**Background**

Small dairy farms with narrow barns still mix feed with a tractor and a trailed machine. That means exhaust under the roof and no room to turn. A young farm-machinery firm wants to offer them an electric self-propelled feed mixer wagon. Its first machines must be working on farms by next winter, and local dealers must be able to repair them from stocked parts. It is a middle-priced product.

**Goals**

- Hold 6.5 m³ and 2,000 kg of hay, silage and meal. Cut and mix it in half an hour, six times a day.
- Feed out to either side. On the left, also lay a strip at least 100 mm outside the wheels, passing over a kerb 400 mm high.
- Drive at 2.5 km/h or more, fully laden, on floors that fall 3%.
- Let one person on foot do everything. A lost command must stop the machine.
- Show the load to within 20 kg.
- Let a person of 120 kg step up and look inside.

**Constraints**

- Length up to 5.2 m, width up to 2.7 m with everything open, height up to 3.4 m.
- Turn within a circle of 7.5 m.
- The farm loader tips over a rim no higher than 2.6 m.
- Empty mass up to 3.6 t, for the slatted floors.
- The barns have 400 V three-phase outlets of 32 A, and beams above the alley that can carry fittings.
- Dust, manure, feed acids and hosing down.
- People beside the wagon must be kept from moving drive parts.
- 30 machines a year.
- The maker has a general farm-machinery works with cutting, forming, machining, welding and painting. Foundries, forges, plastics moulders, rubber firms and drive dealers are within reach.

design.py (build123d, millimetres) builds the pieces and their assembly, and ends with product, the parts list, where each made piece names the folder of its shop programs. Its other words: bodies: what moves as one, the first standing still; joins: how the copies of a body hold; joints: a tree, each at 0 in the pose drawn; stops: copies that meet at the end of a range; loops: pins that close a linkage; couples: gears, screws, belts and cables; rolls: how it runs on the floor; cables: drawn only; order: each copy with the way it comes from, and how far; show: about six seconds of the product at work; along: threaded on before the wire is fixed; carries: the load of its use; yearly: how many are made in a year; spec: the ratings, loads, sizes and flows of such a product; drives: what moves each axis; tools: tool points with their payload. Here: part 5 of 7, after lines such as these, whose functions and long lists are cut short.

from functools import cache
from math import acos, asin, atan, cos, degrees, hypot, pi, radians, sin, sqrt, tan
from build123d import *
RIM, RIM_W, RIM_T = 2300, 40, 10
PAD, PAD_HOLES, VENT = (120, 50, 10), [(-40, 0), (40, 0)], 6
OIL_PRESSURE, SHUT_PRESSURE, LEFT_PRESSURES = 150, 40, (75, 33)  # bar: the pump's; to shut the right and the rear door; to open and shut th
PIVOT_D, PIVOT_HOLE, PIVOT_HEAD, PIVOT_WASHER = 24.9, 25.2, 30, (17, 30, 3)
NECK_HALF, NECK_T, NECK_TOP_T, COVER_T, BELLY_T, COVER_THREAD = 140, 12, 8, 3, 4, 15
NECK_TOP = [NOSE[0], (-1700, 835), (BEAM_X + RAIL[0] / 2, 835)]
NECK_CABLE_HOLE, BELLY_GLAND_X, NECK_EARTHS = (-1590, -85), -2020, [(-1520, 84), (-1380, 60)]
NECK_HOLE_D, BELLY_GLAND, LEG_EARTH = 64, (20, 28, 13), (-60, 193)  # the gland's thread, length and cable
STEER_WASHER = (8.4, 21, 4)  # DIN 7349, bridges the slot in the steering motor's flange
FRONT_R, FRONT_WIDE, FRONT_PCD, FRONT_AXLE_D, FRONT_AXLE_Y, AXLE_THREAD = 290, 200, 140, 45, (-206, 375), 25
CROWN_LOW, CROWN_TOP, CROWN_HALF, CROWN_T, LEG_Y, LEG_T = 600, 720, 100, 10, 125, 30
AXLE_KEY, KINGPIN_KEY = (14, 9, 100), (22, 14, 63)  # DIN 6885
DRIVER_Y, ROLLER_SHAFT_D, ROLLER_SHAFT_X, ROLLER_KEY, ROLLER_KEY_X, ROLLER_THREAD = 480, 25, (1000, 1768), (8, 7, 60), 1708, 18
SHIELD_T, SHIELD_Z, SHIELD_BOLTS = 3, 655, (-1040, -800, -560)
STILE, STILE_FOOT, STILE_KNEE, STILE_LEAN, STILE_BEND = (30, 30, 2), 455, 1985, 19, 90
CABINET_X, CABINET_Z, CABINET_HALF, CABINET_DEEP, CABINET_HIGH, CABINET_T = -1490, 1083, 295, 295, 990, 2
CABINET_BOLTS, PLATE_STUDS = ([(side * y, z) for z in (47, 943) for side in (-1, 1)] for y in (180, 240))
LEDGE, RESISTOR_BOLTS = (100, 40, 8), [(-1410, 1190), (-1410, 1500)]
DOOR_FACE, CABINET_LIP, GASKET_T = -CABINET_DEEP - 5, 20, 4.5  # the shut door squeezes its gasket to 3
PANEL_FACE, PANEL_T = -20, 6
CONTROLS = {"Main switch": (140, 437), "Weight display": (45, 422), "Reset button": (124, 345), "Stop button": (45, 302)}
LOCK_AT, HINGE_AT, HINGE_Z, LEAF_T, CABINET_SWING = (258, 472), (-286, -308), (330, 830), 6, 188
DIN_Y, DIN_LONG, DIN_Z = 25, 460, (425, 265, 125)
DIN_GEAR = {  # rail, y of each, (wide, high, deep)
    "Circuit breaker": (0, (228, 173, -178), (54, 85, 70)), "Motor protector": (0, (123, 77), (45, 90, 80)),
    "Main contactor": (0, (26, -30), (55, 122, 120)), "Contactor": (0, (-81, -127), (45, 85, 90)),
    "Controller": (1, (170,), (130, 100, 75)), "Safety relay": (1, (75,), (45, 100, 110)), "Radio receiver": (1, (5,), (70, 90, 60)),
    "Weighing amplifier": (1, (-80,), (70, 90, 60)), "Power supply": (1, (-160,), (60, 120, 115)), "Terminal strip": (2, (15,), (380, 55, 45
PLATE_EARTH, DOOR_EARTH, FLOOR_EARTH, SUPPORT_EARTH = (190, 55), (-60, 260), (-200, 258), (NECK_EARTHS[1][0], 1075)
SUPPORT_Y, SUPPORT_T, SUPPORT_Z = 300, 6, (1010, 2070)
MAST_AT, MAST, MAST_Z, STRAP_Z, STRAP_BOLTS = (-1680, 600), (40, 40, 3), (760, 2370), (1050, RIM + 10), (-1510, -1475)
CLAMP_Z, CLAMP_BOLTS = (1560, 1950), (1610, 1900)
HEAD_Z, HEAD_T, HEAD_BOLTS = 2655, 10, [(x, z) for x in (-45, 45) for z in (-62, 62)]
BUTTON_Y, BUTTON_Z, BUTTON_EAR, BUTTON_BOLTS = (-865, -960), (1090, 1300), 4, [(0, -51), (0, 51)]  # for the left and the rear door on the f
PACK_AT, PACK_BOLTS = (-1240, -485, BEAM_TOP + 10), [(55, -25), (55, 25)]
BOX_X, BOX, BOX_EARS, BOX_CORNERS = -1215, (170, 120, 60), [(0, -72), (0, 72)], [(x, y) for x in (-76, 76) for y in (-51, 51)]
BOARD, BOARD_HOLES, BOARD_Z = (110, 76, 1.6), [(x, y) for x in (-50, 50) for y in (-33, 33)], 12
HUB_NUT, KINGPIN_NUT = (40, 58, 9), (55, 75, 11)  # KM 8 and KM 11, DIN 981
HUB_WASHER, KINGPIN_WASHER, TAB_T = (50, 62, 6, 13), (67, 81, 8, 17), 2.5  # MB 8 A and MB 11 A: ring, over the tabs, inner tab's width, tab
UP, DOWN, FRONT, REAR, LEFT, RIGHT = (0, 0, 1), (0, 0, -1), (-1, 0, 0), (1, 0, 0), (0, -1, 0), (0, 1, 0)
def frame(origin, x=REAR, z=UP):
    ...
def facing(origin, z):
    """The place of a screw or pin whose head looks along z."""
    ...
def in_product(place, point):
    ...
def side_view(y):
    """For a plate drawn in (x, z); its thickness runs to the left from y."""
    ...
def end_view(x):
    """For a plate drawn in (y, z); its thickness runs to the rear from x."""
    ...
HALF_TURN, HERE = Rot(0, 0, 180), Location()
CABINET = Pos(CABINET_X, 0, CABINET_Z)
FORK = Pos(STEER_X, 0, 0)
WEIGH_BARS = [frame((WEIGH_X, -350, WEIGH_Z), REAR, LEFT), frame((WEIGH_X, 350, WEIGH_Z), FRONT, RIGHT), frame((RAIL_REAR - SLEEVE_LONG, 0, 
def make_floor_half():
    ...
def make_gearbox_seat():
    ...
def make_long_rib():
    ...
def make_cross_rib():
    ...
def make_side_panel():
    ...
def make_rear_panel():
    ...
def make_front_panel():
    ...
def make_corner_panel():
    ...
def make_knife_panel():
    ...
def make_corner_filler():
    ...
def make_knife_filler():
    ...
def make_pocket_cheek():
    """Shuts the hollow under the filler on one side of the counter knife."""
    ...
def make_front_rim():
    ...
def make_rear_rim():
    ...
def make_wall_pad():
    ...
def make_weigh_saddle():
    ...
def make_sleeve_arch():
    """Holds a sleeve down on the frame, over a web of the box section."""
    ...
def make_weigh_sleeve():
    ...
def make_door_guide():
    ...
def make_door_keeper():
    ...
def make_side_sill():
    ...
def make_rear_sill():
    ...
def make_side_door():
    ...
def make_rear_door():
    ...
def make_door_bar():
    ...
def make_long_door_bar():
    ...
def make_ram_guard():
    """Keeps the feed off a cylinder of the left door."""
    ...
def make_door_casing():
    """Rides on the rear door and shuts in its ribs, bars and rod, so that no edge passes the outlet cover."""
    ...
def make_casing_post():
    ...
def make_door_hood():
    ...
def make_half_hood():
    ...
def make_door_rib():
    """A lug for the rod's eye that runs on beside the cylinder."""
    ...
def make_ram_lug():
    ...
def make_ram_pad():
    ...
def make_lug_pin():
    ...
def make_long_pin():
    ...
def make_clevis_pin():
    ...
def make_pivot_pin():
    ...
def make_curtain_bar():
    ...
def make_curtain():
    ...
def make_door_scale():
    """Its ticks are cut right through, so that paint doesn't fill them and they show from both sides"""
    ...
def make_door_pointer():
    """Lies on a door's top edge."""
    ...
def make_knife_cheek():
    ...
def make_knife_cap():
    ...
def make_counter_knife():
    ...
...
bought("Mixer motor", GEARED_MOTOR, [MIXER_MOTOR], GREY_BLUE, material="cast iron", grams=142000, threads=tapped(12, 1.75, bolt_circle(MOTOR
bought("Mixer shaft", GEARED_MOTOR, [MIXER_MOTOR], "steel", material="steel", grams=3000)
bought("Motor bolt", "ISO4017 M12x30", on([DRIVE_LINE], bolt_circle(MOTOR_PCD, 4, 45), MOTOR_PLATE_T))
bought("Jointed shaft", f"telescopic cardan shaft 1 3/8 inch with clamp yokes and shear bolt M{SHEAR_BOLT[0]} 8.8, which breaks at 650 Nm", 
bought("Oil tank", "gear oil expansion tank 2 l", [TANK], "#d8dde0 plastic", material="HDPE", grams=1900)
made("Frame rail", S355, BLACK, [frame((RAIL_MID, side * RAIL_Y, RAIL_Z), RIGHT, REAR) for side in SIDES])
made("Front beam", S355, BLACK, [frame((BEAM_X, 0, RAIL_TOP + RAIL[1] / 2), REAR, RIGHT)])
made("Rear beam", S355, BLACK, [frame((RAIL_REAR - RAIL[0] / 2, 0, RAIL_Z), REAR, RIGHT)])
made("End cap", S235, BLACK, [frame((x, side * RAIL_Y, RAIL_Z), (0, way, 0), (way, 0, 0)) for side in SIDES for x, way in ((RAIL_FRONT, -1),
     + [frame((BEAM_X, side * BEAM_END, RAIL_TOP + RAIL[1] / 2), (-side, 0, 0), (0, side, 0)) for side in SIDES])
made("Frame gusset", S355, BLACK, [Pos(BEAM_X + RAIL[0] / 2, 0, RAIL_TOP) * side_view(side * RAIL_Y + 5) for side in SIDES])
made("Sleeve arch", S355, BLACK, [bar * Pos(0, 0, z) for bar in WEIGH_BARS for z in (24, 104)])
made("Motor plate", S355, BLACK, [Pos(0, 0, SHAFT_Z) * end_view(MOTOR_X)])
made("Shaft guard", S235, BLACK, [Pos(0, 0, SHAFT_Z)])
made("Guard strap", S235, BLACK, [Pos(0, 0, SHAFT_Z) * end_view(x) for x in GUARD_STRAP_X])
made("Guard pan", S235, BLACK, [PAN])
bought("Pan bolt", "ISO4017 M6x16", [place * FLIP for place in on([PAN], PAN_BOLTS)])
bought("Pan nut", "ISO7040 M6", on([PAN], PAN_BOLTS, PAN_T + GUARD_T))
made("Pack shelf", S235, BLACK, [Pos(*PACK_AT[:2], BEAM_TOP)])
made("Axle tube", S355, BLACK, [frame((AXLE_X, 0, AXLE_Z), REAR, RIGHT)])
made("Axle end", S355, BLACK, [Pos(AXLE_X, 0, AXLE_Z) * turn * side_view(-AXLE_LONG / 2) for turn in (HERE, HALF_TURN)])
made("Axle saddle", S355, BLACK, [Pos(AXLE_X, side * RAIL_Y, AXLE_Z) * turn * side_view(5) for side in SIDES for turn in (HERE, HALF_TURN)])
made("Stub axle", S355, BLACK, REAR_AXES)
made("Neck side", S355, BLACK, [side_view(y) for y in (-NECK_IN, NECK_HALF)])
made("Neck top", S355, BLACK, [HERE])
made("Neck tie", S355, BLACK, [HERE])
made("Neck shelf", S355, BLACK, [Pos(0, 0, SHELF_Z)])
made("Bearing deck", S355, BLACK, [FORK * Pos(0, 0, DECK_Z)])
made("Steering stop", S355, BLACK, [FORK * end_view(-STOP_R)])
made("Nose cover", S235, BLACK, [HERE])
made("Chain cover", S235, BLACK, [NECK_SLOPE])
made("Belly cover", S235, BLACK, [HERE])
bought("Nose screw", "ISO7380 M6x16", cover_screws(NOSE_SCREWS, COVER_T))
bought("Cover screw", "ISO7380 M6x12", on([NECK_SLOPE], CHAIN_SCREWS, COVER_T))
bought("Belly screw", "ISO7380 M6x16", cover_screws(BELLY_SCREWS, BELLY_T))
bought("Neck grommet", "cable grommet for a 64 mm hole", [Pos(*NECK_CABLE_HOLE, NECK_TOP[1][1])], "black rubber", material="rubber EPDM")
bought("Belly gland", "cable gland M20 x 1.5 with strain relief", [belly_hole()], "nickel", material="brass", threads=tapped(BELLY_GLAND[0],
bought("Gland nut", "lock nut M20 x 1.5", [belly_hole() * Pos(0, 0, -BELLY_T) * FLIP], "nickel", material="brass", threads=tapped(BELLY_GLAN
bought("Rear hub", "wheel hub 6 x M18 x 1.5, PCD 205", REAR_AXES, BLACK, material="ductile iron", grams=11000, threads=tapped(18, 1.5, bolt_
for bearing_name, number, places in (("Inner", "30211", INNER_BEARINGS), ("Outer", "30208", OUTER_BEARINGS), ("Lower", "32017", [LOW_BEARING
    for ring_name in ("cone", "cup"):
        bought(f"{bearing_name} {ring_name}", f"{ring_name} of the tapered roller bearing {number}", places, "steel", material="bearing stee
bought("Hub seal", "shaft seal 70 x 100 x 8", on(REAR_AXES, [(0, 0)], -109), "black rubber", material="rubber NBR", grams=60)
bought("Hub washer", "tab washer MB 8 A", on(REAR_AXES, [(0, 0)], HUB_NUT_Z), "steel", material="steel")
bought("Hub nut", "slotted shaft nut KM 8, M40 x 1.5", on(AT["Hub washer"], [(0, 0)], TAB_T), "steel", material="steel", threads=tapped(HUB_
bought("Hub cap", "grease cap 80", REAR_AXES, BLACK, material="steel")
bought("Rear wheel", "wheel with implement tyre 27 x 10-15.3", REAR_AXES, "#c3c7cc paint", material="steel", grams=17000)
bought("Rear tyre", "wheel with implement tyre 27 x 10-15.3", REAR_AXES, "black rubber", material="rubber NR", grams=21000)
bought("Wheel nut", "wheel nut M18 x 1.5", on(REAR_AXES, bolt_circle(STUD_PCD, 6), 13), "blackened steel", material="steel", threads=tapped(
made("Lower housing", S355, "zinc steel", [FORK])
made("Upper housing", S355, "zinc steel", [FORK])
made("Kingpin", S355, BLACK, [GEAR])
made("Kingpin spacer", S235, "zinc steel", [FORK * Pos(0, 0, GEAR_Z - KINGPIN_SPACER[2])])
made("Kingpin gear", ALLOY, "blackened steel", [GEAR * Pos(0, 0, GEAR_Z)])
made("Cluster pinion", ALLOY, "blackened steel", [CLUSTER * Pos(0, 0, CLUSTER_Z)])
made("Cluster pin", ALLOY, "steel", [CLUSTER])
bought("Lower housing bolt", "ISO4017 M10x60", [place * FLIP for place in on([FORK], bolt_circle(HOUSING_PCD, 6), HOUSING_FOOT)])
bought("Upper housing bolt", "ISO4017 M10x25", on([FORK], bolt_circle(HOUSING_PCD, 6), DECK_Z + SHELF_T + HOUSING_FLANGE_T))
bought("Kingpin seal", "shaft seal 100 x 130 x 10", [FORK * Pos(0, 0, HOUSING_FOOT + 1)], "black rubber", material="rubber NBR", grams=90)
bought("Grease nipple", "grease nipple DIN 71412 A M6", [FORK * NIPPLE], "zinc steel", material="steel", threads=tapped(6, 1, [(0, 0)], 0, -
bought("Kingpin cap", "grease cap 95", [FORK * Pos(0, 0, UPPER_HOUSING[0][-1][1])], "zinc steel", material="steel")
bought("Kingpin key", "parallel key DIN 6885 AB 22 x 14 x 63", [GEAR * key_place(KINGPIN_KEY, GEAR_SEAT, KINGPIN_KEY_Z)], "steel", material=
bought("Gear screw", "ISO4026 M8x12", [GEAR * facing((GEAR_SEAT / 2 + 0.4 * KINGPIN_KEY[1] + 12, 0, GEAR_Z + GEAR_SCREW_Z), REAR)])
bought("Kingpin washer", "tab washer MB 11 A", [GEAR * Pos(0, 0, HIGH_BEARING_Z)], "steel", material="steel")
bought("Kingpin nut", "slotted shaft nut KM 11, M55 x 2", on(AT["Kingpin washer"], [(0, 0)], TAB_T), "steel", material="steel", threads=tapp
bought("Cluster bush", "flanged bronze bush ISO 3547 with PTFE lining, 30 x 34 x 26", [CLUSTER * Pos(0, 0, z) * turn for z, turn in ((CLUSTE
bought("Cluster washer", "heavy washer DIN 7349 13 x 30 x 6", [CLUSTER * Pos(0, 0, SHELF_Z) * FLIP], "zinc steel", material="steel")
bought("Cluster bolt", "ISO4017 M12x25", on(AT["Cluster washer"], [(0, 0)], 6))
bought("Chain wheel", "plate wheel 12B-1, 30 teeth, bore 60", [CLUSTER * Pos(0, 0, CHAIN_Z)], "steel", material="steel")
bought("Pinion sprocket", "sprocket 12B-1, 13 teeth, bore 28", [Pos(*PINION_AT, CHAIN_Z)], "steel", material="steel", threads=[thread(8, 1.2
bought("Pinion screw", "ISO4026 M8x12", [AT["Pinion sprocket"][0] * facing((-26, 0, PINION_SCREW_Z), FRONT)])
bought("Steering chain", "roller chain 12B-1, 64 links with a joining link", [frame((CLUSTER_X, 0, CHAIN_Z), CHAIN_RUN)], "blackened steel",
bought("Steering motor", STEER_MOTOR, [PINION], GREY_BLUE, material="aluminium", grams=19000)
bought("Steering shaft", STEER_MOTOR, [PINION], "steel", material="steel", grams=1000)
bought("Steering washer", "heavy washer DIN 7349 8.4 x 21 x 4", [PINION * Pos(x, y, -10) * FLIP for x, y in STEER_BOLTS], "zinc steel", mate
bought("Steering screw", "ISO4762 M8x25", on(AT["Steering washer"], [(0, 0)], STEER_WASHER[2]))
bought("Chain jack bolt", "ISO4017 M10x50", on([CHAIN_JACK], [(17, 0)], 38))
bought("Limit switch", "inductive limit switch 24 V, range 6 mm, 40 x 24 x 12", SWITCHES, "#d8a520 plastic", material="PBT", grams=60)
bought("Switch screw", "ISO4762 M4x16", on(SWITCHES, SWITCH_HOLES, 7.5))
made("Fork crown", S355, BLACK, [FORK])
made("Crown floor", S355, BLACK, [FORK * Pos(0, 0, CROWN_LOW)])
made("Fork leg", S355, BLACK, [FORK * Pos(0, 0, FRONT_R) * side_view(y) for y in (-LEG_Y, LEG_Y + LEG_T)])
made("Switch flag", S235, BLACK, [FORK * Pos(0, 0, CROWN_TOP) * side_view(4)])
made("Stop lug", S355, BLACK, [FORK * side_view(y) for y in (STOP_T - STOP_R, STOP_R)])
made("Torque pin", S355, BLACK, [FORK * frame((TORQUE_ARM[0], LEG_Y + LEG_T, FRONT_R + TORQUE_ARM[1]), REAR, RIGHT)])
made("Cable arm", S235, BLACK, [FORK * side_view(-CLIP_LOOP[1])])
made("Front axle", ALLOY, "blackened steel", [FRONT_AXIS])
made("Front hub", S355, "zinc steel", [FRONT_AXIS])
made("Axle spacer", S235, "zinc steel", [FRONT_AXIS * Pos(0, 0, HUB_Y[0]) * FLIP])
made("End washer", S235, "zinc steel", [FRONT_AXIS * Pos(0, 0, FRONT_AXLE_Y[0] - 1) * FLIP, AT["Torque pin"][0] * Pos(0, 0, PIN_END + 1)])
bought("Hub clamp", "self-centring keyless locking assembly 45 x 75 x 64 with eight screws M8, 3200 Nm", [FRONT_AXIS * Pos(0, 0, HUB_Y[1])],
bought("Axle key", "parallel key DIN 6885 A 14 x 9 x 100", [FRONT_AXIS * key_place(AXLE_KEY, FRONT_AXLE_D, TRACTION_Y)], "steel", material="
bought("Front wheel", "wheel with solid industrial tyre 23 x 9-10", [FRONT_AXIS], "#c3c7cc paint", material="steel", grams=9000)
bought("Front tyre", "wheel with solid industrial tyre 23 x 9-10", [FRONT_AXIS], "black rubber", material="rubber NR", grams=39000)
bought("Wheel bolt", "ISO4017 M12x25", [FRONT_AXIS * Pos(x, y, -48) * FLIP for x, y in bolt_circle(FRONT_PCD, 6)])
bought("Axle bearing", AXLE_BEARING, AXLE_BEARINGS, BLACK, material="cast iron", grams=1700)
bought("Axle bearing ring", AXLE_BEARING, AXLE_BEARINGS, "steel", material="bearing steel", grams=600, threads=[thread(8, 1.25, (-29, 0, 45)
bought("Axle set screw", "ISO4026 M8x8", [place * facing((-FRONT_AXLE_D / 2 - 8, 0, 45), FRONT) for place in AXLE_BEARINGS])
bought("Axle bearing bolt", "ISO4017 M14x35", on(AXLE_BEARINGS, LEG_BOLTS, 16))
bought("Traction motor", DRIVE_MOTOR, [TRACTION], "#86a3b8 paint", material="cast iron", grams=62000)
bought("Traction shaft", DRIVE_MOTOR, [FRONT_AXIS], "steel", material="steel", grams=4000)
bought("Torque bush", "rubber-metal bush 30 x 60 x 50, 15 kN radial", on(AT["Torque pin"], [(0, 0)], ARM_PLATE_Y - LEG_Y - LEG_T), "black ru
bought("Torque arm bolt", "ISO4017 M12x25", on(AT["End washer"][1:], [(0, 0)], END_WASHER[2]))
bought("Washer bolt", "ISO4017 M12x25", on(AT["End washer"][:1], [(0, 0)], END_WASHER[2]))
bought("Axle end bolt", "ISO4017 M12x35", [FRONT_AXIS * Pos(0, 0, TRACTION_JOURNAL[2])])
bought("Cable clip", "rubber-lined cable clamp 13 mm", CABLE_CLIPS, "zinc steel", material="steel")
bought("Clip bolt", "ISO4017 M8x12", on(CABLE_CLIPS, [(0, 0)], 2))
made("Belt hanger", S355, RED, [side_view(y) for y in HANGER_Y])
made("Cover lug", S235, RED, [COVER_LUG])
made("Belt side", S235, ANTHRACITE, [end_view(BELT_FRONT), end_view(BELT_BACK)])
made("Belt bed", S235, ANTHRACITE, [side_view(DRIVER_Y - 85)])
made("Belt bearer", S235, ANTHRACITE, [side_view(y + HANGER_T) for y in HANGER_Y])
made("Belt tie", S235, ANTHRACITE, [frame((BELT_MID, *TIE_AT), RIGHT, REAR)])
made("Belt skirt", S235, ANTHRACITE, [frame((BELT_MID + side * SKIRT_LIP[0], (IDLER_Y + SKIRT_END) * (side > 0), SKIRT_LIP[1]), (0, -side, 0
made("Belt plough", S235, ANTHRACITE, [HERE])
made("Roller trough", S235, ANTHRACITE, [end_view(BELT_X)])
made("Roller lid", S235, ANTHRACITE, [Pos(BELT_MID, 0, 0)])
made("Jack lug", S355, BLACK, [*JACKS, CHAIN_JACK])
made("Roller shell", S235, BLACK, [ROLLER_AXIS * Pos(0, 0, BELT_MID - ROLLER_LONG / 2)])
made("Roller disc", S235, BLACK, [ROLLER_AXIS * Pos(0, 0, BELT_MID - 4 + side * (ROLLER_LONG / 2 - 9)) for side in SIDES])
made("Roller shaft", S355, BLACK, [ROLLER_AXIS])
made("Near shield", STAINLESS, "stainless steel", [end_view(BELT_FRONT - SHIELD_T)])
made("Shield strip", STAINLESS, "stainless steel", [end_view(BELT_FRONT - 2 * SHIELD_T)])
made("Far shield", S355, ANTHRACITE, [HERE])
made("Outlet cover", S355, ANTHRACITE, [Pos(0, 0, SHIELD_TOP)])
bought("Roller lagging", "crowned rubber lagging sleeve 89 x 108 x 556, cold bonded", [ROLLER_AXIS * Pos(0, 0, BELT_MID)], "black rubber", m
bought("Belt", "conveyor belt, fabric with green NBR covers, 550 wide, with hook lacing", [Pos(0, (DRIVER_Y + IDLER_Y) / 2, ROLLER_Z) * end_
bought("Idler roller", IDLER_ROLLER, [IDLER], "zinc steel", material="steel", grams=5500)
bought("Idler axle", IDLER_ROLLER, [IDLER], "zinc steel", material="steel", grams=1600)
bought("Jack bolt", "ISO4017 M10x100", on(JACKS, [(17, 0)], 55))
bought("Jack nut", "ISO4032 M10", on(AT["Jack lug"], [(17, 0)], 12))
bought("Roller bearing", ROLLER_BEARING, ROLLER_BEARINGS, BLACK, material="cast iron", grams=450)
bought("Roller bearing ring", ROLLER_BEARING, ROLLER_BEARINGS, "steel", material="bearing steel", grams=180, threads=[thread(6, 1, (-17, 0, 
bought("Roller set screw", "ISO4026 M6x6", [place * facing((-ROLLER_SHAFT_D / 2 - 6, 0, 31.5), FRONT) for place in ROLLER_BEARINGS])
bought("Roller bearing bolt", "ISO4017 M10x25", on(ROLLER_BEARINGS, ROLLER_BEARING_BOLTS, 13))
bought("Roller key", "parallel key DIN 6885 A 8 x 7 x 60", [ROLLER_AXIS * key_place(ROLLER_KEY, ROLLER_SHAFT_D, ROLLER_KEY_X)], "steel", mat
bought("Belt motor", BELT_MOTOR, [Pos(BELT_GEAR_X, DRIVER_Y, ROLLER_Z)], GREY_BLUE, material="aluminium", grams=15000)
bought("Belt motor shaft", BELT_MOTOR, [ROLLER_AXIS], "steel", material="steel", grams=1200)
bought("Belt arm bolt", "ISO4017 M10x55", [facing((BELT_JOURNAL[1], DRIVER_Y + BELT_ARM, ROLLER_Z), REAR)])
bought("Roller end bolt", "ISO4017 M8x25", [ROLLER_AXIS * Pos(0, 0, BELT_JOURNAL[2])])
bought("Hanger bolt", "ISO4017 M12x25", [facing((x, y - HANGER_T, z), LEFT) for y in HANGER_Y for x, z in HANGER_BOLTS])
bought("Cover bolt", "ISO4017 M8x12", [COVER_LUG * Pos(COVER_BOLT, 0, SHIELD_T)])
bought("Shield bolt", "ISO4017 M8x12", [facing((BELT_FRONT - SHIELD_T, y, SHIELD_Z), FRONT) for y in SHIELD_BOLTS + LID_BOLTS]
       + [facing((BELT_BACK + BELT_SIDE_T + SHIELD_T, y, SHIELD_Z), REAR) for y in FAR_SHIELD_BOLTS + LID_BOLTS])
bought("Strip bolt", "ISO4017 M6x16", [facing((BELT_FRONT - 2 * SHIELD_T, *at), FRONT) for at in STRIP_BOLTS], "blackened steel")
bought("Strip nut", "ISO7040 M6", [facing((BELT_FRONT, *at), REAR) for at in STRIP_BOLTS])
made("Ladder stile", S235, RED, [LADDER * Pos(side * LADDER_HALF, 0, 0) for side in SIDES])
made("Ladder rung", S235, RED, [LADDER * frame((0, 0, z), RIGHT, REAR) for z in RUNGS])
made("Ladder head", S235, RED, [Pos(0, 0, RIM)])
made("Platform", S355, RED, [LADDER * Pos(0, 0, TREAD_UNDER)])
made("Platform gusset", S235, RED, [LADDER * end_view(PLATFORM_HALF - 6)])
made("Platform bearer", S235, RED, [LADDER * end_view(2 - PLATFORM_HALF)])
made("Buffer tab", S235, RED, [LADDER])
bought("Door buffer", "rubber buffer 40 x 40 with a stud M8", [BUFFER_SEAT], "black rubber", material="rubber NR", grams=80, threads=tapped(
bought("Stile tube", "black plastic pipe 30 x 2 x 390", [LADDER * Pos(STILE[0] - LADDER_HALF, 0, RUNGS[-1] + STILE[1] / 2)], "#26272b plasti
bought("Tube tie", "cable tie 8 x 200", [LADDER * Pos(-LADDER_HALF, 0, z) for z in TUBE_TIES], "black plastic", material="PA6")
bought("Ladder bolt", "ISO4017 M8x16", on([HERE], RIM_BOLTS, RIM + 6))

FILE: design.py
bought("Stile plug", "ribbed tube plug 30 x 30", [place * Pos(0, 0, STILE_FOOT) * FLIP for place in AT["Ladder stile"]], "#c9c9c9 plastic", material="LDPE")
# hydraulics
PACK = (f"hydraulic power pack 1.5 kW 400 V, {OIL_PRESSURE} bar, with relief valve and five closed-centre 4/3 valves 24 V with line reliefs: "
        f"right and rear door shut at {SHUT_PRESSURE}, left door opens at {LEFT_PRESSURES[0]} and shuts at {LEFT_PRESSURES[1]}")
bought("Power pack", PACK, [Pos(*PACK_AT)], "aluminium", material="aluminium", grams=25000,
       threads=tapped(10, 1.5, PACK_BOLTS, 0, 20) + [thread(6, 1, *(list(in_product(TANK_FACE, (*at, z))) for z in (0, -14))) for at in TANK_SCREWS])
bought("Pump tank", "oil tank 2.5 l for the power pack", [Pos(*PACK_AT) * TANK_FACE], "#8d9296 paint", material="steel", grams=3000)
bought("Tank screw", "ISO4762 M6x20", on(AT["Pump tank"], TANK_SCREWS, 8))
bought("Pack bolt", "ISO4017 M10x25", [Pos(*PACK_AT) * Pos(x, y, -10) * FLIP for x, y in PACK_BOLTS])
bought("Holding valve", "double pilot check and relief valve G 3/8", VALVES, "brass", material="steel", grams=1500)
bought("Valve bolt", "ISO4017 M8x50", on(VALVES, PAD_HOLES, 42))
bought("Pad bolt", "ISO4017 M8x12", on([TANK, ANTENNA], PAD_HOLES, 4))
# weighing
bought("Weigh bar", "weigh bar load cell 54 mm, 3 t, 350 ohm", WEIGH_BARS, "zinc steel", material="steel", grams=5600)
bought("Junction box", "junction box 170 x 120 x 45 with four glands, IP 66", [JUNCTION], BLACK, material="aluminium", grams=520,
       threads=tapped(4, 0.7, BOX_CORNERS, BOX_SPLIT, BOX_SPLIT - 14) + tapped(3, 0.5, BOARD_HOLES, BOARD_Z, BOARD_Z - 8))
bought("Junction lid", "lid with gasket for the junction box", [JUNCTION], BLACK, material="aluminium", grams=260)
made("Summing board", "FR4", "green", [JUNCTION * Pos(0, 0, BOARD_Z)])
bought("Board screw", "ISO4762 M3x8", on([JUNCTION], BOARD_HOLES, BOARD_Z + BOARD[2]))
bought("Lid screw", "ISO4762 M4x25", on([JUNCTION], BOX_CORNERS, BOX[2]))
bought("Box bolt", "ISO4017 M6x10", on([JUNCTION], BOX_EARS, 4))
# cabinet
made("Cabinet support", S235, ANTHRACITE, [side_view(y) for y in (SUPPORT_T - SUPPORT_Y, SUPPORT_Y)])
made("Cabinet bar", S235, ANTHRACITE, [CABINET * Pos(0, 0, z) * end_view(0) for _, z in CABINET_BOLTS[::2]])
made("Cabinet ledge", S235, ANTHRACITE, [CABINET * Pos(0, 0, -LEDGE[2])])
made("Handset holder", S235, BLACK, [Pos(0, -SUPPORT_Y, 0)])
made("Holder cup", S235, BLACK, AT["Handset holder"])
bought("Handset", "radio handset 433 MHz with 16 keys, stop button and battery", [Pos(sum(HOLDER_X) / 2, -SUPPORT_Y - 25, HOLDER_Z[0])], "#2fa85a plastic", material="PC-ABS", grams=380)
RESISTOR = frame((RESISTOR_BOLTS[0][0], SUPPORT_Y - SUPPORT_T, (RESISTOR_BOLTS[0][1] + RESISTOR_BOLTS[1][1]) / 2), REAR, LEFT)
bought("Brake resistor", "braking resistor 150 ohm, 500 W, 3.5 kW for 15 s, IP 65, with thermal switch", [RESISTOR], "aluminium", material="aluminium", grams=1100)
bought("Resistor bolt", "ISO4017 M6x10", [facing((x, SUPPORT_Y - SUPPORT_T - 3, z), LEFT) for x, z in RESISTOR_BOLTS])
made("Cabinet body", DC01, ANTHRACITE, [CABINET])
made("Cabinet roof", DC01, ANTHRACITE, [CABINET * Pos(0, 0, CABINET_HIGH - CABINET_T)])
made("Cabinet floor", DC01, ANTHRACITE, [CABINET])
made("Cabinet door", DC01, ANTHRACITE, [CABINET])
made("Hinge leaf", S235, ANTHRACITE, [CABINET * Pos(*HINGE_AT, z - LEAF_T) for z in HINGE_Z])
made("Hinge knuckle", S235, ANTHRACITE, [CABINET * Pos(*HINGE_AT, z) for z in HINGE_Z])
made("Mounting plate", S235, "zinc steel", [CABINET * end_view(PANEL_FACE)])
made("Plate spacer", S235, "zinc steel", [on_panel(-CABINET_T, *at) for at in PLATE_STUDS])
bought("Holder bolt", "ISO4017 M6x10", [facing((x, -SUPPORT_Y - 3, z), LEFT) for x, z in HANDSET_BOLTS])

bought("Cabinet bolt", "ISO4017 M10x16", [on_panel(-CABINET_T, *at) for at in CABINET_BOLTS])
bought("Plate stud", "weld stud M8 x 30", AT["Plate spacer"], "steel", material="steel", threads=tapped(8, 1.25, [(0, 0)], 2, 30, True))
bought("Plate nut", "ISO7040 M8", [on_panel(PANEL_FACE, *at) for at in PLATE_STUDS])
bought("Hinge pin", "knurled hinge pin 8 x 50", on(AT["Hinge knuckle"], [(0, 0)], KNUCKLE[2]), "zinc steel", material="steel")
bought("Door gasket", "self-adhesive foam gasket 4.5 mm", [CABINET * end_view(DOOR_FACE + CABINET_T)], "black rubber", material="foam")
NECK_THREAD, QUARTER_TURN = tapped(22, 1.5, [(0, 0)], 0, -14, True), "quarter-turn lock with square key socket and friction ring, IP 65"
bought("Door lock", QUARTER_TURN, [LOCK], "chrome", material="zinc", threads=NECK_THREAD)
bought("Lock spindle", QUARTER_TURN, [LOCK], "chrome", material="zinc", threads=tapped(6, 1, [(0, 0)], CAM_Z + 0.2, -7))
bought("Lock cam", "cranked cam 30 mm for a square of 8", [LOCK], "zinc steel", material="steel")
bought("Cam screw", "ISO4017 M6x10", [LOCK * Pos(0, 0, CAM_Z) * FLIP])
bought("Filter fan", "filter fan 24 V 20 W, 230 m3/h", GRILLES[:1], "#e4e4e0 plastic", material="ABS V0", grams=1400)
bought("Outlet filter", "outlet filter for the fan", GRILLES[1:], "#e4e4e0 plastic", material="ABS V0", grams=500)
bought("Cable entry", "cable entry plate with fifteen gripping grommets", [ENTRY], "#2a2a2a plastic", material="PA6", grams=180)
bought("Cabinet screw", "TAPPING 4.8x13", on(GRILLES, grille_screws((0, 0)), 6) + on([ENTRY], ENTRY_SCREWS, 6))
bought("Mixer inverter", "frequency inverter 22 kW 400 V 45 A, 68 A for 60 s, with heat sink, fan and safe torque off", DEVICES["Mixer inverter"], "#4b5158 plastic", material="PC-ABS V0", grams=10500)
bought("Drive inverter", "frequency inverter 4 kW 400 V 9.5 A, 14 A for 60 s, with heat sink, fan, safe torque off, braking chopper and brake output", DEVICES["Drive inverter"], "#4b5158 plastic", material="PC-ABS V0", grams=2200)
bought("Mains filter", "three-phase mains filter 63 A", DEVICES["Mains filter"], "aluminium", material="aluminium", grams=2000)
bought("DIN rail", "top-hat rail 35 x 7.5 x 460", DIN_RAILS, "zinc steel", material="steel")
bought("Panel screw", "ISO4762 M5x8", [screw for name in DEVICES for screw in on(DEVICES[name], device_screws(name), 2)] + on(DIN_RAILS, DIN_SCREWS, 1))
for gear_name, what, grams in (("Circuit breaker", "three-pole circuit breaker, C50, C6 and C16", 380), ("Motor protector", "motor protection switch, adjustable from 1.6 to 4 A", 330),
                               ("Main contactor", "contactor 65 A with mirror contact, coil 24 V", 900), ("Contactor", "contactor 9 A, coil 24 V", 420), ("Power supply", "power supply 400 V to 24 V 10 A", 1000),
                               ("Controller", "PLC 24 V, 16 inputs and 16 outputs of 2 A", 450), ("Safety relay", "safety relay 24 V, two channels, with feedback loop and delayed contacts", 250), ("Radio receiver", "radio remote control receiver 24 V", 250),
                               ("Weighing amplifier", "weighing amplifier 24 V, bridge 10 V", 200), ("Terminal strip", "terminal blocks 10, 6 and 1.5 mm2 with earth terminals", 700)):
    rail_index, gear_y, _ = DIN_GEAR[gear_name]
    bought(gear_name, what, [on_panel(PANEL_FACE, y, DIN_Z[rail_index]) for y in gear_y], "#d5b62a plastic" if gear_name == "Safety relay" else "#b9bcbe plastic", material="PA6 V0", grams=grams)
for control_name, what, colour in (("Main switch", "lockable handle of the main switch", "#e2c222"), ("Weight display", "weight display 24 V", "#c8cad6"),
                                   ("Reset button", "lit push button 24 V", "#e6e6e6"), ("Stop button", "emergency stop button, two contacts", "#c8321e")):
    bought(control_name, what, [on_panel(DOOR_FACE, *CONTROLS[control_name])], f"{colour} plastic", material="PA6 V0", grams=160, threads=NECK_THREAD)
bought("Main switch knob", "lockable handle of the main switch", AT["Main switch"], "#c0201a plastic", material="PA6 V0", grams=40)
bought("Switch block", "main switch 3 x 63 A for central door mounting", AT["Main switch"], "#b9bcbe plastic", material="PA6 V0", grams=180)
bought("Control nut", "ring nut M22 x 1.5", [on_panel(DOOR_FACE + CABINET_T, *at) * FLIP for at in (*CONTROLS.values(), LOCK_AT)], "#2a2a2a plastic", material="PA6", threads=tapped(22, 1.5, [(0, 0)], 0, 7))
# earth: bolts in the frame (two), the tub, the mounting plate and the fork, then studs on the cabinet's floor and door
STUDS = [CABINET * frame((*FLOOR_EARTH, CABINET_T), RIGHT, UP), CABINET * frame((DOOR_FACE + CABINET_T, *DOOR_EARTH), RIGHT, REAR)]
EARTHS = [Pos(*NECK_EARTHS[0], NECK_TOP[1][1]), frame((*NECK_EARTHS[1], NECK_TOP[1][1]), LEFT, UP), frame((SUPPORT_EARTH[0], SUPPORT_Y - SUPPORT_T, SUPPORT_EARTH[1]), UP, LEFT),
          on_panel(PANEL_FACE, *PLATE_EARTH), FORK * frame((LEG_EARTH[0], LEG_Y + LEG_T, FRONT_R + LEG_EARTH[1]), REAR, RIGHT), *on(STUDS, [(0, 0)], 1)]
bought("Earth stud", "weld stud M6 x 12", STUDS, "steel", material="steel", threads=tapped(6, 1, [(0, 0)], 2, 12, True))
bought("Earth lug", "ring terminal M6 for earth wire", EARTHS, "tin", material="copper")
bought("Earth washer", "toothed lock washer DIN 6798 A 6.4", on(EARTHS, [(0, 0)], 1.5), "zinc steel", material="steel")
bought("Earth bolt", "ISO4017 M6x10", on(EARTHS[:5], [(0, 0)], 2.2))
bought("Earth nut", "ISO4032 M6", on(EARTHS[5:], [(0, 0)], 2.2))
bought("Antenna", "radio antenna 433 MHz", [ANTENNA], "#9a9da0 plastic", material="ASA", grams=200)
# mast
made("Mast", S235, "zinc steel", [Pos(*MAST_AT, sum(MAST_Z) / 2)])
made("Mast strap", S235, "zinc steel", [Pos(0, 0, z) for z in STRAP_Z])
made("Mast shelf", S235, ANTHRACITE, [Pos(0, 0, STRAP_Z[0] - 10)])
made("Mast lug", S235, RED, [Pos(0, 0, RIM)])
made("Mast clamp", S235, BLACK, [Pos(*MAST_AT, 0)])
made("Mast arm", S235, BLACK, [HERE])
made("Head plate", S235, BLACK, [HEAD])
bought("Strap bolt", "ISO4017 M10x20", on(AT["Mast strap"], STRAP_HOLES, 10))
bought("Clamp bolt", "ISO4017 M10x60", [facing((MAST_AT[0] - 24.2, MAST_AT[1], z), FRONT) for z in CLAMP_BOLTS])
bought("Clamp nut", "ISO7040 M10", [facing((MAST_AT[0] + 24.2, MAST_AT[1], z), REAR) for z in CLAMP_BOLTS])
SWIVEL_HEAD, HEAD_FACE = "ball-jointed cable entry with friction cup and CEE inlet, five poles, 400 V 63 A", HEAD * Pos(0, 0, HEAD_T)
bought("Swivel cup", SWIVEL_HEAD, [HEAD_FACE], "#26272b plastic", material="PA6-GF30", grams=1100, threads=[thread(32, 1.5, *(list(in_product(GLAND, (0, 0, z))) for z in (0, -14)))])
bought("Swivel inlet", SWIVEL_HEAD, [HEAD_FACE * SWIVEL], "#26272b plastic", material="PA6-GF30", grams=1200)
bought("Supply gland", "cable gland M32 x 1.5 with strain relief", [HEAD_FACE * GLAND], "nickel", material="brass", grams=130, threads=tapped(32, 1.5, [(0, 0)], 0, -10, True))
bought("Arm plug", "ribbed tube plug 42", [Pos(*ARM_PATH[0]) * FLIP, Pos(*ARM_PATH[-1])], "black plastic", material="LDPE")
bought("Mast plug", "ribbed tube plug 40 x 40", [Pos(*MAST_AT, MAST_Z[1])], "black plastic", material="LDPE")
bought("Head bolt", "ISO4017 M8x16", on([HEAD], HEAD_BOLTS, HEAD_T + 6))
# door buttons
bought("Door button", "boxed push button with collar, one make contact 24 V DC 2 A, IP 66", DOOR_BUTTONS, "#d8a520 plastic", material="PA6-GF30", grams=250)
bought("Button bolt", "ISO4017 M6x16", on(DOOR_BUTTONS[:2], BUTTON_BOLTS, BUTTON_EAR))
bought("Mast button bolt", "ISO4017 M6x55", on(DOOR_BUTTONS[2:], BUTTON_BOLTS, BUTTON_EAR))
bought("Button nut", "ISO7040 M6", [place * FLIP for place in on(DOOR_BUTTONS[:2], BUTTON_BOLTS, -SHIELD_T) + on(DOOR_BUTTONS[2:], BUTTON_BOLTS, -MAST[1])])


if __name__ == "__main__":
    assembly = Compound(children=[
        *[at * make_floor_half() for at in AT["Floor half"]],  # Floor half
        AT["Gearbox seat"][0] * make_gearbox_seat(),  # Gearbox seat-1
        *[at * make_long_rib() for at in AT["Long rib"]],  # Long rib
        *[at * make_cross_rib() for at in AT["Cross rib"]],  # Cross rib
        *[at * make_weigh_saddle() for at in AT["Weigh saddle"]],  # Weigh saddle
        *[at * make_weigh_sleeve() for at in AT["Weigh sleeve"]],  # Weigh sleeve
        *[at * make_side_panel() for at in AT["Side panel"]],  # Side panel
        *[at * make_knife_panel() for at in AT["Knife panel"]],  # Knife panel
        *[at * make_corner_panel() for at in AT["Corner panel"]],  # Corner panel
        AT["Front panel"][0] * make_front_panel(),  # Front panel-1
        AT["Rear panel"][0] * make_rear_panel(),  # Rear panel-1
        *[at * make_pocket_cheek() for at in AT["Pocket cheek"]],  # Pocket cheek
        *[at * make_knife_filler() for at in AT["Knife filler"]],  # Knife filler
        *[at * make_corner_filler() for at in AT["Corner filler"]],  # Corner filler
        *[at * make_front_rim() for at in AT["Front rim"]],  # Front rim
        *[at * make_rear_rim() for at in AT["Rear rim"]],  # Rear rim
        *[at * make_wall_pad() for at in AT["Wall pad"]],  # Wall pad
        *[at * make_side_sill() for at in AT["Side sill"]],  # Side sill
        AT["Rear sill"][0] * make_rear_sill(),  # Rear sill-1
        *[at * make_door_guide() for at in AT["Door guide"]],  # Door guide
        *[at * make_door_keeper() for at in AT["Door keeper"]],  # Door keeper
        *[at * make_curtain_bar() for at in AT["Curtain bar"]],  # Curtain bar
        *[at * make_side_door() for at in AT["Side door"]],  # Side door
        AT["Rear door"][0] * make_rear_door(),  # Rear door-1
        *[at * make_door_bar() for at in AT["Door bar"]],  # Door bar
        *[at * make_long_door_bar() for at in AT["Long door bar"]],  # Long door bar
        *[at * make_ram_guard() for at in AT["Ram guard"]],  # Ram guard
        AT["Door hood"][0] * make_door_hood(),  # Door hood-1
        *[at * make_casing_post() for at in AT["Casing post"]],  # Casing post
        AT["Door casing"][0] * make_door_casing(),  # Door casing-1
        *[at * make_door_pointer() for at in AT["Door pointer"]],  # Door pointer
        *[at * make_half_hood() for at in AT["Half hood"]],  # Half hood
        *[at * make_door_rib() for at in AT["Door rib"]],  # Door rib
        *[at * make_ram_pad() for at in AT["Ram pad"]],  # Ram pad
        *[at * make_ram_lug() for at in AT["Ram lug"]],  # Ram lug
        *[at * make_curtain() for at in AT["Curtain"]],  # Curtain
        *[at * make_door_scale() for at in AT["Door scale"]],  # Door scale
        *[at * make_lug_pin() for at in AT["Lug pin"]],  # Lug pin
        *[at * make_long_pin() for at in AT["Long pin"]],  # Long pin
        *[at * make_clevis_pin() for at in AT["Clevis pin"]],  # Clevis pin
        *[at * make_pin_clip() for at in AT["Pin clip"]],  # Pin clip
        *[at * make_door_cylinder() for at in AT["Door cylinder"]],  # Door cylinder
        *[at * make_door_rod() for at in AT["Door rod"]],  # Door rod
        *[at * hex_bolt(10, 20) for at in AT["Keeper bolt"]],  # Keeper bolt
        *[at * ring(8.4, 24, 2) for at in AT["Curtain washer"]],  # Curtain washer
        *[at * button_screw(8, 16) for at in AT["Curtain screw"]],  # Curtain screw
        *[at * button_screw(8, 16) for at in AT["Casing screw"]],  # Casing screw
        *[at * hex_bolt(6, 12) for at in AT["Scale bolt"]],  # Scale bolt
        *[at * make_knife_cheek() for at in AT["Knife cheek"]],  # Knife cheek
        *[at * make_knife_cap() for at in AT["Knife cap"]],  # Knife cap
        *[at * make_counter_knife() for at in AT["Counter knife"]],  # Counter knife
        *[at * make_pivot_pin() for at in AT["Pivot pin"]],  # Pivot pin
        *[at * ring(*PIVOT_WASHER) for at in AT["Pivot washer"]],  # Pivot washer
        *[at * make_knife_spacer() for at in AT["Knife spacer"]],  # Knife spacer
        *[at * make_knife_cylinder() for at in AT["Knife cylinder"]],  # Knife cylinder
        *[at * make_knife_rod() for at in AT["Knife rod"]],  # Knife rod
        AT["Auger skirt"][0] * make_auger_skirt(),  # Auger skirt-1
        AT["Auger tube"][0] * make_auger_tube(),  # Auger tube-1
        AT["First flight"][0] * make_first_flight(),  # First flight-1
        AT["Second flight"][0] * make_second_flight(),  # Second flight-1
        AT["Third flight"][0] * make_third_flight(),  # Third flight-1
        AT["Fourth flight"][0] * make_fourth_flight(),  # Fourth flight-1
        AT["Top flight"][0] * make_top_flight(),  # Top flight-1
        AT["Drive ring"][0] * make_drive_ring(),  # Drive ring-1
        AT["Lifting bar"][0] * make_lifting_bar(),  # Lifting bar-1
        AT["Auger cap"][0] * make_auger_cap(),  # Auger cap-1
        *[at * make_flight_brace() for at in AT["Flight brace"]],  # Flight brace
        AT["Kicker"][0] * make_kicker(),  # Kicker-1
        *[at * make_knife_holder() for at in AT["Knife holder"]],  # Knife holder
        *[at * make_auger_knife() for at in AT["Auger knife"]],  # Auger knife
        *[at * hex_bolt(12, 20) for at in AT["Knife bolt"]],  # Knife bolt
        AT["Cap bolt"][0] * hex_bolt(16, 30),  # Cap bolt-1
        *[at * cap_screw(16, 40) for at in AT["Auger screw"]],  # Auger screw
        AT["Gearbox case"][0] * make_gearbox_case(),  # Gearbox case-1
        AT["Gearbox input"][0] * make_gearbox_input(),  # Gearbox input-1
        AT["Gearbox output"][0] * make_gearbox_output(),  # Gearbox output-1
        *[at * hex_bolt(16, 40) for at in AT["Gearbox bolt"]],  # Gearbox bolt
        AT["Mixer motor"][0] * make_mixer_motor(),  # Mixer motor-1
        AT["Mixer shaft"][0] * make_mixer_shaft(),  # Mixer shaft-1
        *[at * hex_bolt(12, 30) for at in AT["Motor bolt"]],  # Motor bolt
        AT["Jointed shaft"][0] * make_jointed_shaft(),  # Jointed shaft-1
        AT["Oil tank"][0] * make_oil_tank(),  # Oil tank-1
        *[at * make_frame_rail() for at in AT["Frame rail"]],  # Frame rail
        AT["Front beam"][0] * make_front_beam(),  # Front beam-1
        AT["Rear beam"][0] * make_rear_beam(),  # Rear beam-1
        *[at * make_end_cap() for at in AT["End cap"]],  # End cap
        *[at * make_frame_gusset() for at in AT["Frame gusset"]],  # Frame gusset
        *[at * make_sleeve_arch() for at in AT["Sleeve arch"]],  # Sleeve arch
        AT["Motor plate"][0] * make_motor_plate(),  # Motor plate-1
        AT["Shaft guard"][0] * make_shaft_guard(),  # Shaft guard-1
        *[at * make_guard_strap() for at in AT["Guard strap"]],  # Guard strap
        AT["Guard pan"][0] * make_guard_pan(),  # Guard pan-1
        *[at * hex_bolt(6, 16) for at in AT["Pan bolt"]],  # Pan bolt
        *[at * nylon_nut(6) for at in AT["Pan nut"]],  # Pan nut
        AT["Pack shelf"][0] * make_pack_shelf(),  # Pack shelf-1
        AT["Axle tube"][0] * make_axle_tube(),  # Axle tube-1
        *[at * make_axle_end() for at in AT["Axle end"]],  # Axle end
        *[at * make_axle_saddle() for at in AT["Axle saddle"]],  # Axle saddle
        *[at * make_stub_axle() for at in AT["Stub axle"]],  # Stub axle
        *[at * make_neck_side() for at in AT["Neck side"]],  # Neck side
        AT["Neck top"][0] * make_neck_top(),  # Neck top-1
        AT["Neck tie"][0] * make_neck_tie(),  # Neck tie-1
        AT["Neck shelf"][0] * make_neck_shelf(),  # Neck shelf-1
        AT["Bearing deck"][0] * make_bearing_deck(),  # Bearing deck-1
        AT["Steering stop"][0] * make_steering_stop(),  # Steering stop-1
        AT["Nose cover"][0] * make_nose_cover(),  # Nose cover-1
        AT["Chain cover"][0] * make_chain_cover(),  # Chain cover-1
        AT["Belly cover"][0] * make_belly_cover(),  # Belly cover-1
        *[at * button_screw(6, 16) for at in AT["Nose screw"]],  # Nose screw
        *[at * button_screw(6, 12) for at in AT["Cover screw"]],  # Cover screw
        *[at * button_screw(6, 16) for at in AT["Belly screw"]],  # Belly screw
        AT["Neck grommet"][0] * grommet(NECK_HOLE_D, NECK_TOP_T),  # Neck grommet-1
        AT["Belly gland"][0] * make_belly_gland(),  # Belly gland-1
        AT["Gland nut"][0] * make_gland_nut(),  # Gland nut-1
        *[at * make_rear_hub() for at in AT["Rear hub"]],  # Rear hub
        *[at * taper_bearing("30211")[0] for at in AT["Inner cone"]],  # Inner cone
        *[at * taper_bearing("30211")[1] for at in AT["Inner cup"]],  # Inner cup
        *[at * taper_bearing("30208")[0] for at in AT["Outer cone"]],  # Outer cone
        *[at * taper_bearing("30208")[1] for at in AT["Outer cup"]],  # Outer cup
        AT["Lower cone"][0] * taper_bearing("32017")[0],  # Lower cone-1
        AT["Lower cup"][0] * taper_bearing("32017")[1],  # Lower cup-1
        AT["Upper cone"][0] * taper_bearing("32012")[0],  # Upper cone-1
        AT["Upper cup"][0] * taper_bearing("32012")[1],  # Upper cup-1
        *[at * ring(70, 100, 8) for at in AT["Hub seal"]],  # Hub seal
        *[at * tab_washer(HUB_NUT, HUB_WASHER) for at in AT["Hub washer"]],  # Hub washer
        *[at * slotted_nut(*HUB_NUT) for at in AT["Hub nut"]],  # Hub nut
        *[at * make_hub_cap() for at in AT["Hub cap"]],  # Hub cap
        *[at * make_rear_wheel() for at in AT["Rear wheel"]],  # Rear wheel
        *[at * make_rear_tyre() for at in AT["Rear tyre"]],  # Rear tyre
        *[at * hex_nut(18) for at in AT["Wheel nut"]],  # Wheel nut
        AT["Lower housing"][0] * make_lower_housing(),  # Lower housing-1
        AT["Upper housing"][0] * make_upper_housing(),  # Upper housing-1
        AT["Kingpin"][0] * make_kingpin(),  # Kingpin-1
        AT["Kingpin spacer"][0] * make_kingpin_spacer(),  # Kingpin spacer-1
        AT["Kingpin gear"][0] * make_kingpin_gear(),  # Kingpin gear-1
        AT["Cluster pinion"][0] * make_cluster_pinion(),  # Cluster pinion-1
        AT["Cluster pin"][0] * make_cluster_pin(),  # Cluster pin-1
        *[at * hex_bolt(10, 60) for at in AT["Lower housing bolt"]],  # Lower housing bolt
        *[at * hex_bolt(10, 25) for at in AT["Upper housing bolt"]],  # Upper housing bolt
        AT["Kingpin seal"][0] * ring(100, 130, 10),  # Kingpin seal-1
        AT["Grease nipple"][0] * make_grease_nipple(),  # Grease nipple-1
        AT["Kingpin cap"][0] * make_kingpin_cap(),  # Kingpin cap-1
        AT["Kingpin key"][0] * make_kingpin_key(),  # Kingpin key-1
        AT["Gear screw"][0] * set_screw(8, 12),  # Gear screw-1
        AT["Kingpin washer"][0] * tab_washer(KINGPIN_NUT, KINGPIN_WASHER),  # Kingpin washer-1
        AT["Kingpin nut"][0] * slotted_nut(*KINGPIN_NUT),  # Kingpin nut-1
        *[at * make_cluster_bush() for at in AT["Cluster bush"]],  # Cluster bush
        AT["Cluster washer"][0] * ring(13, 30, 6),  # Cluster washer-1
        AT["Cluster bolt"][0] * hex_bolt(12, 25),  # Cluster bolt-1
        AT["Chain wheel"][0] * make_chain_wheel(),  # Chain wheel-1
        AT["Pinion sprocket"][0] * make_pinion_sprocket(),  # Pinion sprocket-1
        AT["Pinion screw"][0] * set_screw(8, 12),  # Pinion screw-1
        AT["Steering chain"][0] * make_steering_chain(),  # Steering chain-1
        AT["Steering motor"][0] * make_steering_motor(),  # Steering motor-1
        AT["Steering shaft"][0] * make_steering_shaft(),  # Steering shaft-1
        *[at * ring(*STEER_WASHER) for at in AT["Steering washer"]],  # Steering washer
        *[at * cap_screw(8, 25) for at in AT["Steering screw"]],  # Steering screw
        AT["Chain jack bolt"][0] * hex_bolt(10, 50),  # Chain jack bolt-1
        *[at * make_limit_switch() for at in AT["Limit switch"]],  # Limit switch
        *[at * cap_screw(4, 16) for at in AT["Switch screw"]],  # Switch screw
        AT["Fork crown"][0] * make_fork_crown(),  # Fork crown-1
        AT["Crown floor"][0] * make_crown_floor(),  # Crown floor-1
        *[at * make_fork_leg() for at in AT["Fork leg"]],  # Fork leg
        AT["Switch flag"][0] * make_switch_flag(),  # Switch flag-1
        *[at * make_stop_lug() for at in AT["Stop lug"]],  # Stop lug
        AT["Torque pin"][0] * make_torque_pin(),  # Torque pin-1
        AT["Cable arm"][0] * make_cable_arm(),  # Cable arm-1
        AT["Front axle"][0] * make_front_axle(),  # Front axle-1
        AT["Front hub"][0] * make_front_hub(),  # Front hub-1
        AT["Axle spacer"][0] * make_axle_spacer(),  # Axle spacer-1
        *[at * make_end_washer() for at in AT["End washer"]],  # End washer
        AT["Hub clamp"][0] * make_hub_clamp(),  # Hub clamp-1
        AT["Axle key"][0] * parallel_key(AXLE_KEY),  # Axle key-1
        AT["Front wheel"][0] * make_front_wheel(),  # Front wheel-1
        AT["Front tyre"][0] * make_front_tyre(),  # Front tyre-1
        *[at * hex_bolt(12, 25) for at in AT["Wheel bolt"]],  # Wheel bolt
        *[at * make_axle_bearing() for at in AT["Axle bearing"]],  # Axle bearing
        *[at * make_axle_bearing_ring() for at in AT["Axle bearing ring"]],  # Axle bearing ring
        *[at * set_screw(8, 8) for at in AT["Axle set screw"]],  # Axle set screw
        *[at * hex_bolt(14, 35) for at in AT["Axle bearing bolt"]],  # Axle bearing bolt
        AT["Traction motor"][0] * make_traction_motor(),  # Traction motor-1
        AT["Traction shaft"][0] * make_traction_shaft(),  # Traction shaft-1
        AT["Torque bush"][0] * make_torque_bush(),  # Torque bush-1
        AT["Torque arm bolt"][0] * hex_bolt(12, 25),  # Torque arm bolt-1
        AT["Washer bolt"][0] * hex_bolt(12, 25),  # Washer bolt-1
        AT["Axle end bolt"][0] * hex_bolt(12, 35),  # Axle end bolt-1
        *[at * make_cable_clip() for at in AT["Cable clip"]],  # Cable clip
        *[at * hex_bolt(8, 12) for at in AT["Clip bolt"]],  # Clip bolt
        *[at * make_belt_hanger() for at in AT["Belt hanger"]],  # Belt hanger
        AT["Cover lug"][0] * make_cover_lug(),  # Cover lug-1
        *[at * make_belt_side() for at in AT["Belt side"]],  # Belt side
        AT["Belt bed"][0] * make_belt_bed(),  # Belt bed-1
        *[at * make_belt_bearer() for at in AT["Belt bearer"]],  # Belt bearer
        AT["Belt tie"][0] * make_belt_tie(),  # Belt tie-1
        *[at * make_belt_skirt() for at in AT["Belt skirt"]],  # Belt skirt
        AT["Belt plough"][0] * make_belt_plough(),  # Belt plough-1
        AT["Roller trough"][0] * make_roller_trough(),  # Roller trough-1
        AT["Roller lid"][0] * make_roller_lid(),  # Roller lid-1
        *[at * make_jack_lug() for at in AT["Jack lug"]],  # Jack lug
        AT["Roller shell"][0] * make_roller_shell(),  # Roller shell-1
        *[at * make_roller_disc() for at in AT["Roller disc"]],  # Roller disc
        AT["Roller shaft"][0] * make_roller_shaft(),  # Roller shaft-1
        AT["Near shield"][0] * make_near_shield(),  # Near shield-1
        AT["Shield strip"][0] * make_shield_strip(),  # Shield strip-1
        AT["Far shield"][0] * make_far_shield(),  # Far shield-1
        AT["Outlet cover"][0] * make_outlet_cover(),  # Outlet cover-1
        AT["Roller lagging"][0] * make_roller_lagging(),  # Roller lagging-1
        AT["Belt"][0] * make_belt(),  # Belt-1
        AT["Idler roller"][0] * make_idler_roller(),  # Idler roller-1
        AT["Idler axle"][0] * make_idler_axle(),  # Idler axle-1
        *[at * hex_bolt(10, 100) for at in AT["Jack bolt"]],  # Jack bolt
        *[at * hex_nut(10) for at in AT["Jack nut"]],  # Jack nut
        *[at * make_roller_bearing() for at in AT["Roller bearing"]],  # Roller bearing
        *[at * make_roller_bearing_ring() for at in AT["Roller bearing ring"]],  # Roller bearing ring
        *[at * set_screw(6, 6) for at in AT["Roller set screw"]],  # Roller set screw
        *[at * hex_bolt(10, 25) for at in AT["Roller bearing bolt"]],  # Roller bearing bolt
        AT["Roller key"][0] * parallel_key(ROLLER_KEY),  # Roller key-1
        AT["Belt motor"][0] * make_belt_motor(),  # Belt motor-1
        AT["Belt motor shaft"][0] * make_belt_motor_shaft(),  # Belt motor shaft-1
        AT["Belt arm bolt"][0] * hex_bolt(10, 55),  # Belt arm bolt-1
        AT["Roller end bolt"][0] * hex_bolt(8, 25),  # Roller end bolt-1
        *[at * hex_bolt(12, 25) for at in AT["Hanger bolt"]],  # Hanger bolt
        AT["Cover bolt"][0] * hex_bolt(8, 12),  # Cover bolt-1
        *[at * hex_bolt(8, 12) for at in AT["Shield bolt"]],  # Shield bolt
        *[at * hex_bolt(6, 16) for at in AT["Strip bolt"]],  # Strip bolt
        *[at * nylon_nut(6) for at in AT["Strip nut"]],  # Strip nut
        *[at * make_ladder_stile() for at in AT["Ladder stile"]],  # Ladder stile
        *[at * make_ladder_rung() for at in AT["Ladder rung"]],  # Ladder rung
        AT["Ladder head"][0] * make_ladder_head(),  # Ladder head-1
        AT["Platform"][0] * make_platform(),  # Platform-1
        AT["Platform gusset"][0] * make_platform_gusset(),  # Platform gusset-1
        AT["Platform bearer"][0] * make_platform_bearer(),  # Platform bearer-1
        AT["Buffer tab"][0] * make_buffer_tab(),  # Buffer tab-1
        AT["Door buffer"][0] * make_door_buffer(),  # Door buffer-1
        AT["Stile tube"][0] * make_stile_tube(),  # Stile tube-1
        *[at * make_tube_tie() for at in AT["Tube tie"]],  # Tube tie
        *[at * hex_bolt(8, 16) for at in AT["Ladder bolt"]],  # Ladder bolt
        *[at * square_plug(STILE) for at in AT["Stile plug"]],  # Stile plug
        AT["Power pack"][0] * make_power_pack(),  # Power pack-1
        AT["Pump tank"][0] * make_pump_tank(),  # Pump tank-1
        *[at * cap_screw(6, 20) for at in AT["Tank screw"]],  # Tank screw
        *[at * hex_bolt(10, 25) for at in AT["Pack bolt"]],  # Pack bolt
        *[at * make_holding_valve() for at in AT["Holding valve"]],  # Holding valve
        *[at * hex_bolt(8, 50) for at in AT["Valve bolt"]],  # Valve bolt
        *[at * hex_bolt(8, 12) for at in AT["Pad bolt"]],  # Pad bolt
        *[at * make_weigh_bar() for at in AT["Weigh bar"]],  # Weigh bar
        AT["Junction box"][0] * make_junction_box(),  # Junction box-1
        AT["Junction lid"][0] * make_junction_lid(),  # Junction lid-1
        AT["Summing board"][0] * make_summing_board(),  # Summing board-1
        *[at * cap_screw(3, 8) for at in AT["Board screw"]],  # Board screw
        *[at * cap_screw(4, 25) for at in AT["Lid screw"]],  # Lid screw
        *[at * hex_bolt(6, 10) for at in AT["Box bolt"]],  # Box bolt
        *[at * make_cabinet_support() for at in AT["Cabinet support"]],  # Cabinet support
        *[at * make_cabinet_bar() for at in AT["Cabinet bar"]],  # Cabinet bar
        AT["Cabinet ledge"][0] * make_cabinet_ledge(),  # Cabinet ledge-1
        AT["Handset holder"][0] * make_handset_holder(),  # Handset holder-1
        AT["Holder cup"][0] * make_holder_cup(),  # Holder cup-1
        AT["Handset"][0] * make_handset(),  # Handset-1
        AT["Brake resistor"][0] * make_brake_resistor(),  # Brake resistor-1
        *[at * hex_bolt(6, 10) for at in AT["Resistor bolt"]],  # Resistor bolt
        AT["Cabinet body"][0] * make_cabinet_body(),  # Cabinet body-1
        AT["Cabinet roof"][0] * make_cabinet_roof(),  # Cabinet roof-1
        AT["Cabinet floor"][0] * make_cabinet_floor(),  # Cabinet floor-1
        AT["Cabinet door"][0] * make_cabinet_door(),  # Cabinet door-1
        *[at * make_hinge_leaf() for at in AT["Hinge leaf"]],  # Hinge leaf
        *[at * make_hinge_knuckle() for at in AT["Hinge knuckle"]],  # Hinge knuckle
        AT["Mounting plate"][0] * make_mounting_plate(),  # Mounting plate-1
        *[at * make_plate_spacer() for at in AT["Plate spacer"]],  # Plate spacer
        *[at * hex_bolt(6, 10) for at in AT["Holder bolt"]],  # Holder bolt
        *[at * hex_bolt(10, 16) for at in AT["Cabinet bolt"]],  # Cabinet bolt
        *[at * weld_stud(8, 30) for at in AT["Plate stud"]],  # Plate stud
        *[at * nylon_nut(8) for at in AT["Plate nut"]],  # Plate nut
        *[at * make_hinge_pin() for at in AT["Hinge pin"]],  # Hinge pin
        AT["Door gasket"][0] * make_door_gasket(),  # Door gasket-1
        AT["Door lock"][0] * make_door_lock(),  # Door lock-1
        AT["Lock spindle"][0] * make_lock_spindle(),  # Lock spindle-1
        AT["Lock cam"][0] * make_lock_cam(),  # Lock cam-1

        AT["Cam screw"][0] * hex_bolt(6, 10),  # Cam screw-1
        AT["Filter fan"][0] * make_filter_fan(),  # Filter fan-1
        AT["Outlet filter"][0] * make_outlet_filter(),  # Outlet filter-1
        AT["Cable entry"][0] * make_cable_entry(),  # Cable entry-1
        *[at * tapping_screw() for at in AT["Cabinet screw"]],  # Cabinet screw
        AT["Mixer inverter"][0] * inverter("Mixer inverter"),  # Mixer inverter-1
        *[at * inverter("Drive inverter") for at in AT["Drive inverter"]],  # Drive inverter
        AT["Mains filter"][0] * inverter("Mains filter"),  # Mains filter-1
        *[at * make_din_rail() for at in AT["DIN rail"]],  # DIN rail
        *[at * cap_screw(5, 8) for at in AT["Panel screw"]],  # Panel screw
        *[at * din_device("Circuit breaker") for at in AT["Circuit breaker"]],  # Circuit breaker
        *[at * din_device("Motor protector") for at in AT["Motor protector"]],  # Motor protector
        *[at * din_device("Main contactor") for at in AT["Main contactor"]],  # Main contactor
        *[at * din_device("Contactor") for at in AT["Contactor"]],  # Contactor
        AT["Power supply"][0] * din_device("Power supply"),  # Power supply-1
        AT["Controller"][0] * din_device("Controller"),  # Controller-1
        AT["Safety relay"][0] * din_device("Safety relay"),  # Safety relay-1
        AT["Radio receiver"][0] * din_device("Radio receiver"),  # Radio receiver-1
        AT["Weighing amplifier"][0] * din_device("Weighing amplifier"),  # Weighing amplifier-1
        AT["Terminal strip"][0] * din_device("Terminal strip"),  # Terminal strip-1
        AT["Main switch"][0] * make_main_switch(),  # Main switch-1
        AT["Weight display"][0] * make_weight_display(),  # Weight display-1
        AT["Reset button"][0] * make_reset_button(),  # Reset button-1
        AT["Stop button"][0] * make_stop_button(),  # Stop button-1
        AT["Main switch knob"][0] * make_main_switch_knob(),  # Main switch knob-1
        AT["Switch block"][0] * make_switch_block(),  # Switch block-1
        *[at * slotted_nut(22, 30, 7) for at in AT["Control nut"]],  # Control nut
        *[at * weld_stud(6, 12) for at in AT["Earth stud"]],  # Earth stud
        *[at * make_earth_lug() for at in AT["Earth lug"]],  # Earth lug
        *[at * ring(6.4, 11, 0.7) for at in AT["Earth washer"]],  # Earth washer
        *[at * hex_bolt(6, 10) for at in AT["Earth bolt"]],  # Earth bolt
        *[at * hex_nut(6) for at in AT["Earth nut"]],  # Earth nut
        AT["Antenna"][0] * make_antenna(),  # Antenna-1
        AT["Mast"][0] * make_mast(),  # Mast-1
        *[at * make_mast_strap() for at in AT["Mast strap"]],  # Mast strap
        AT["Mast shelf"][0] * make_mast_shelf(),  # Mast shelf-1
        AT["Mast lug"][0] * make_mast_lug(),  # Mast lug-1
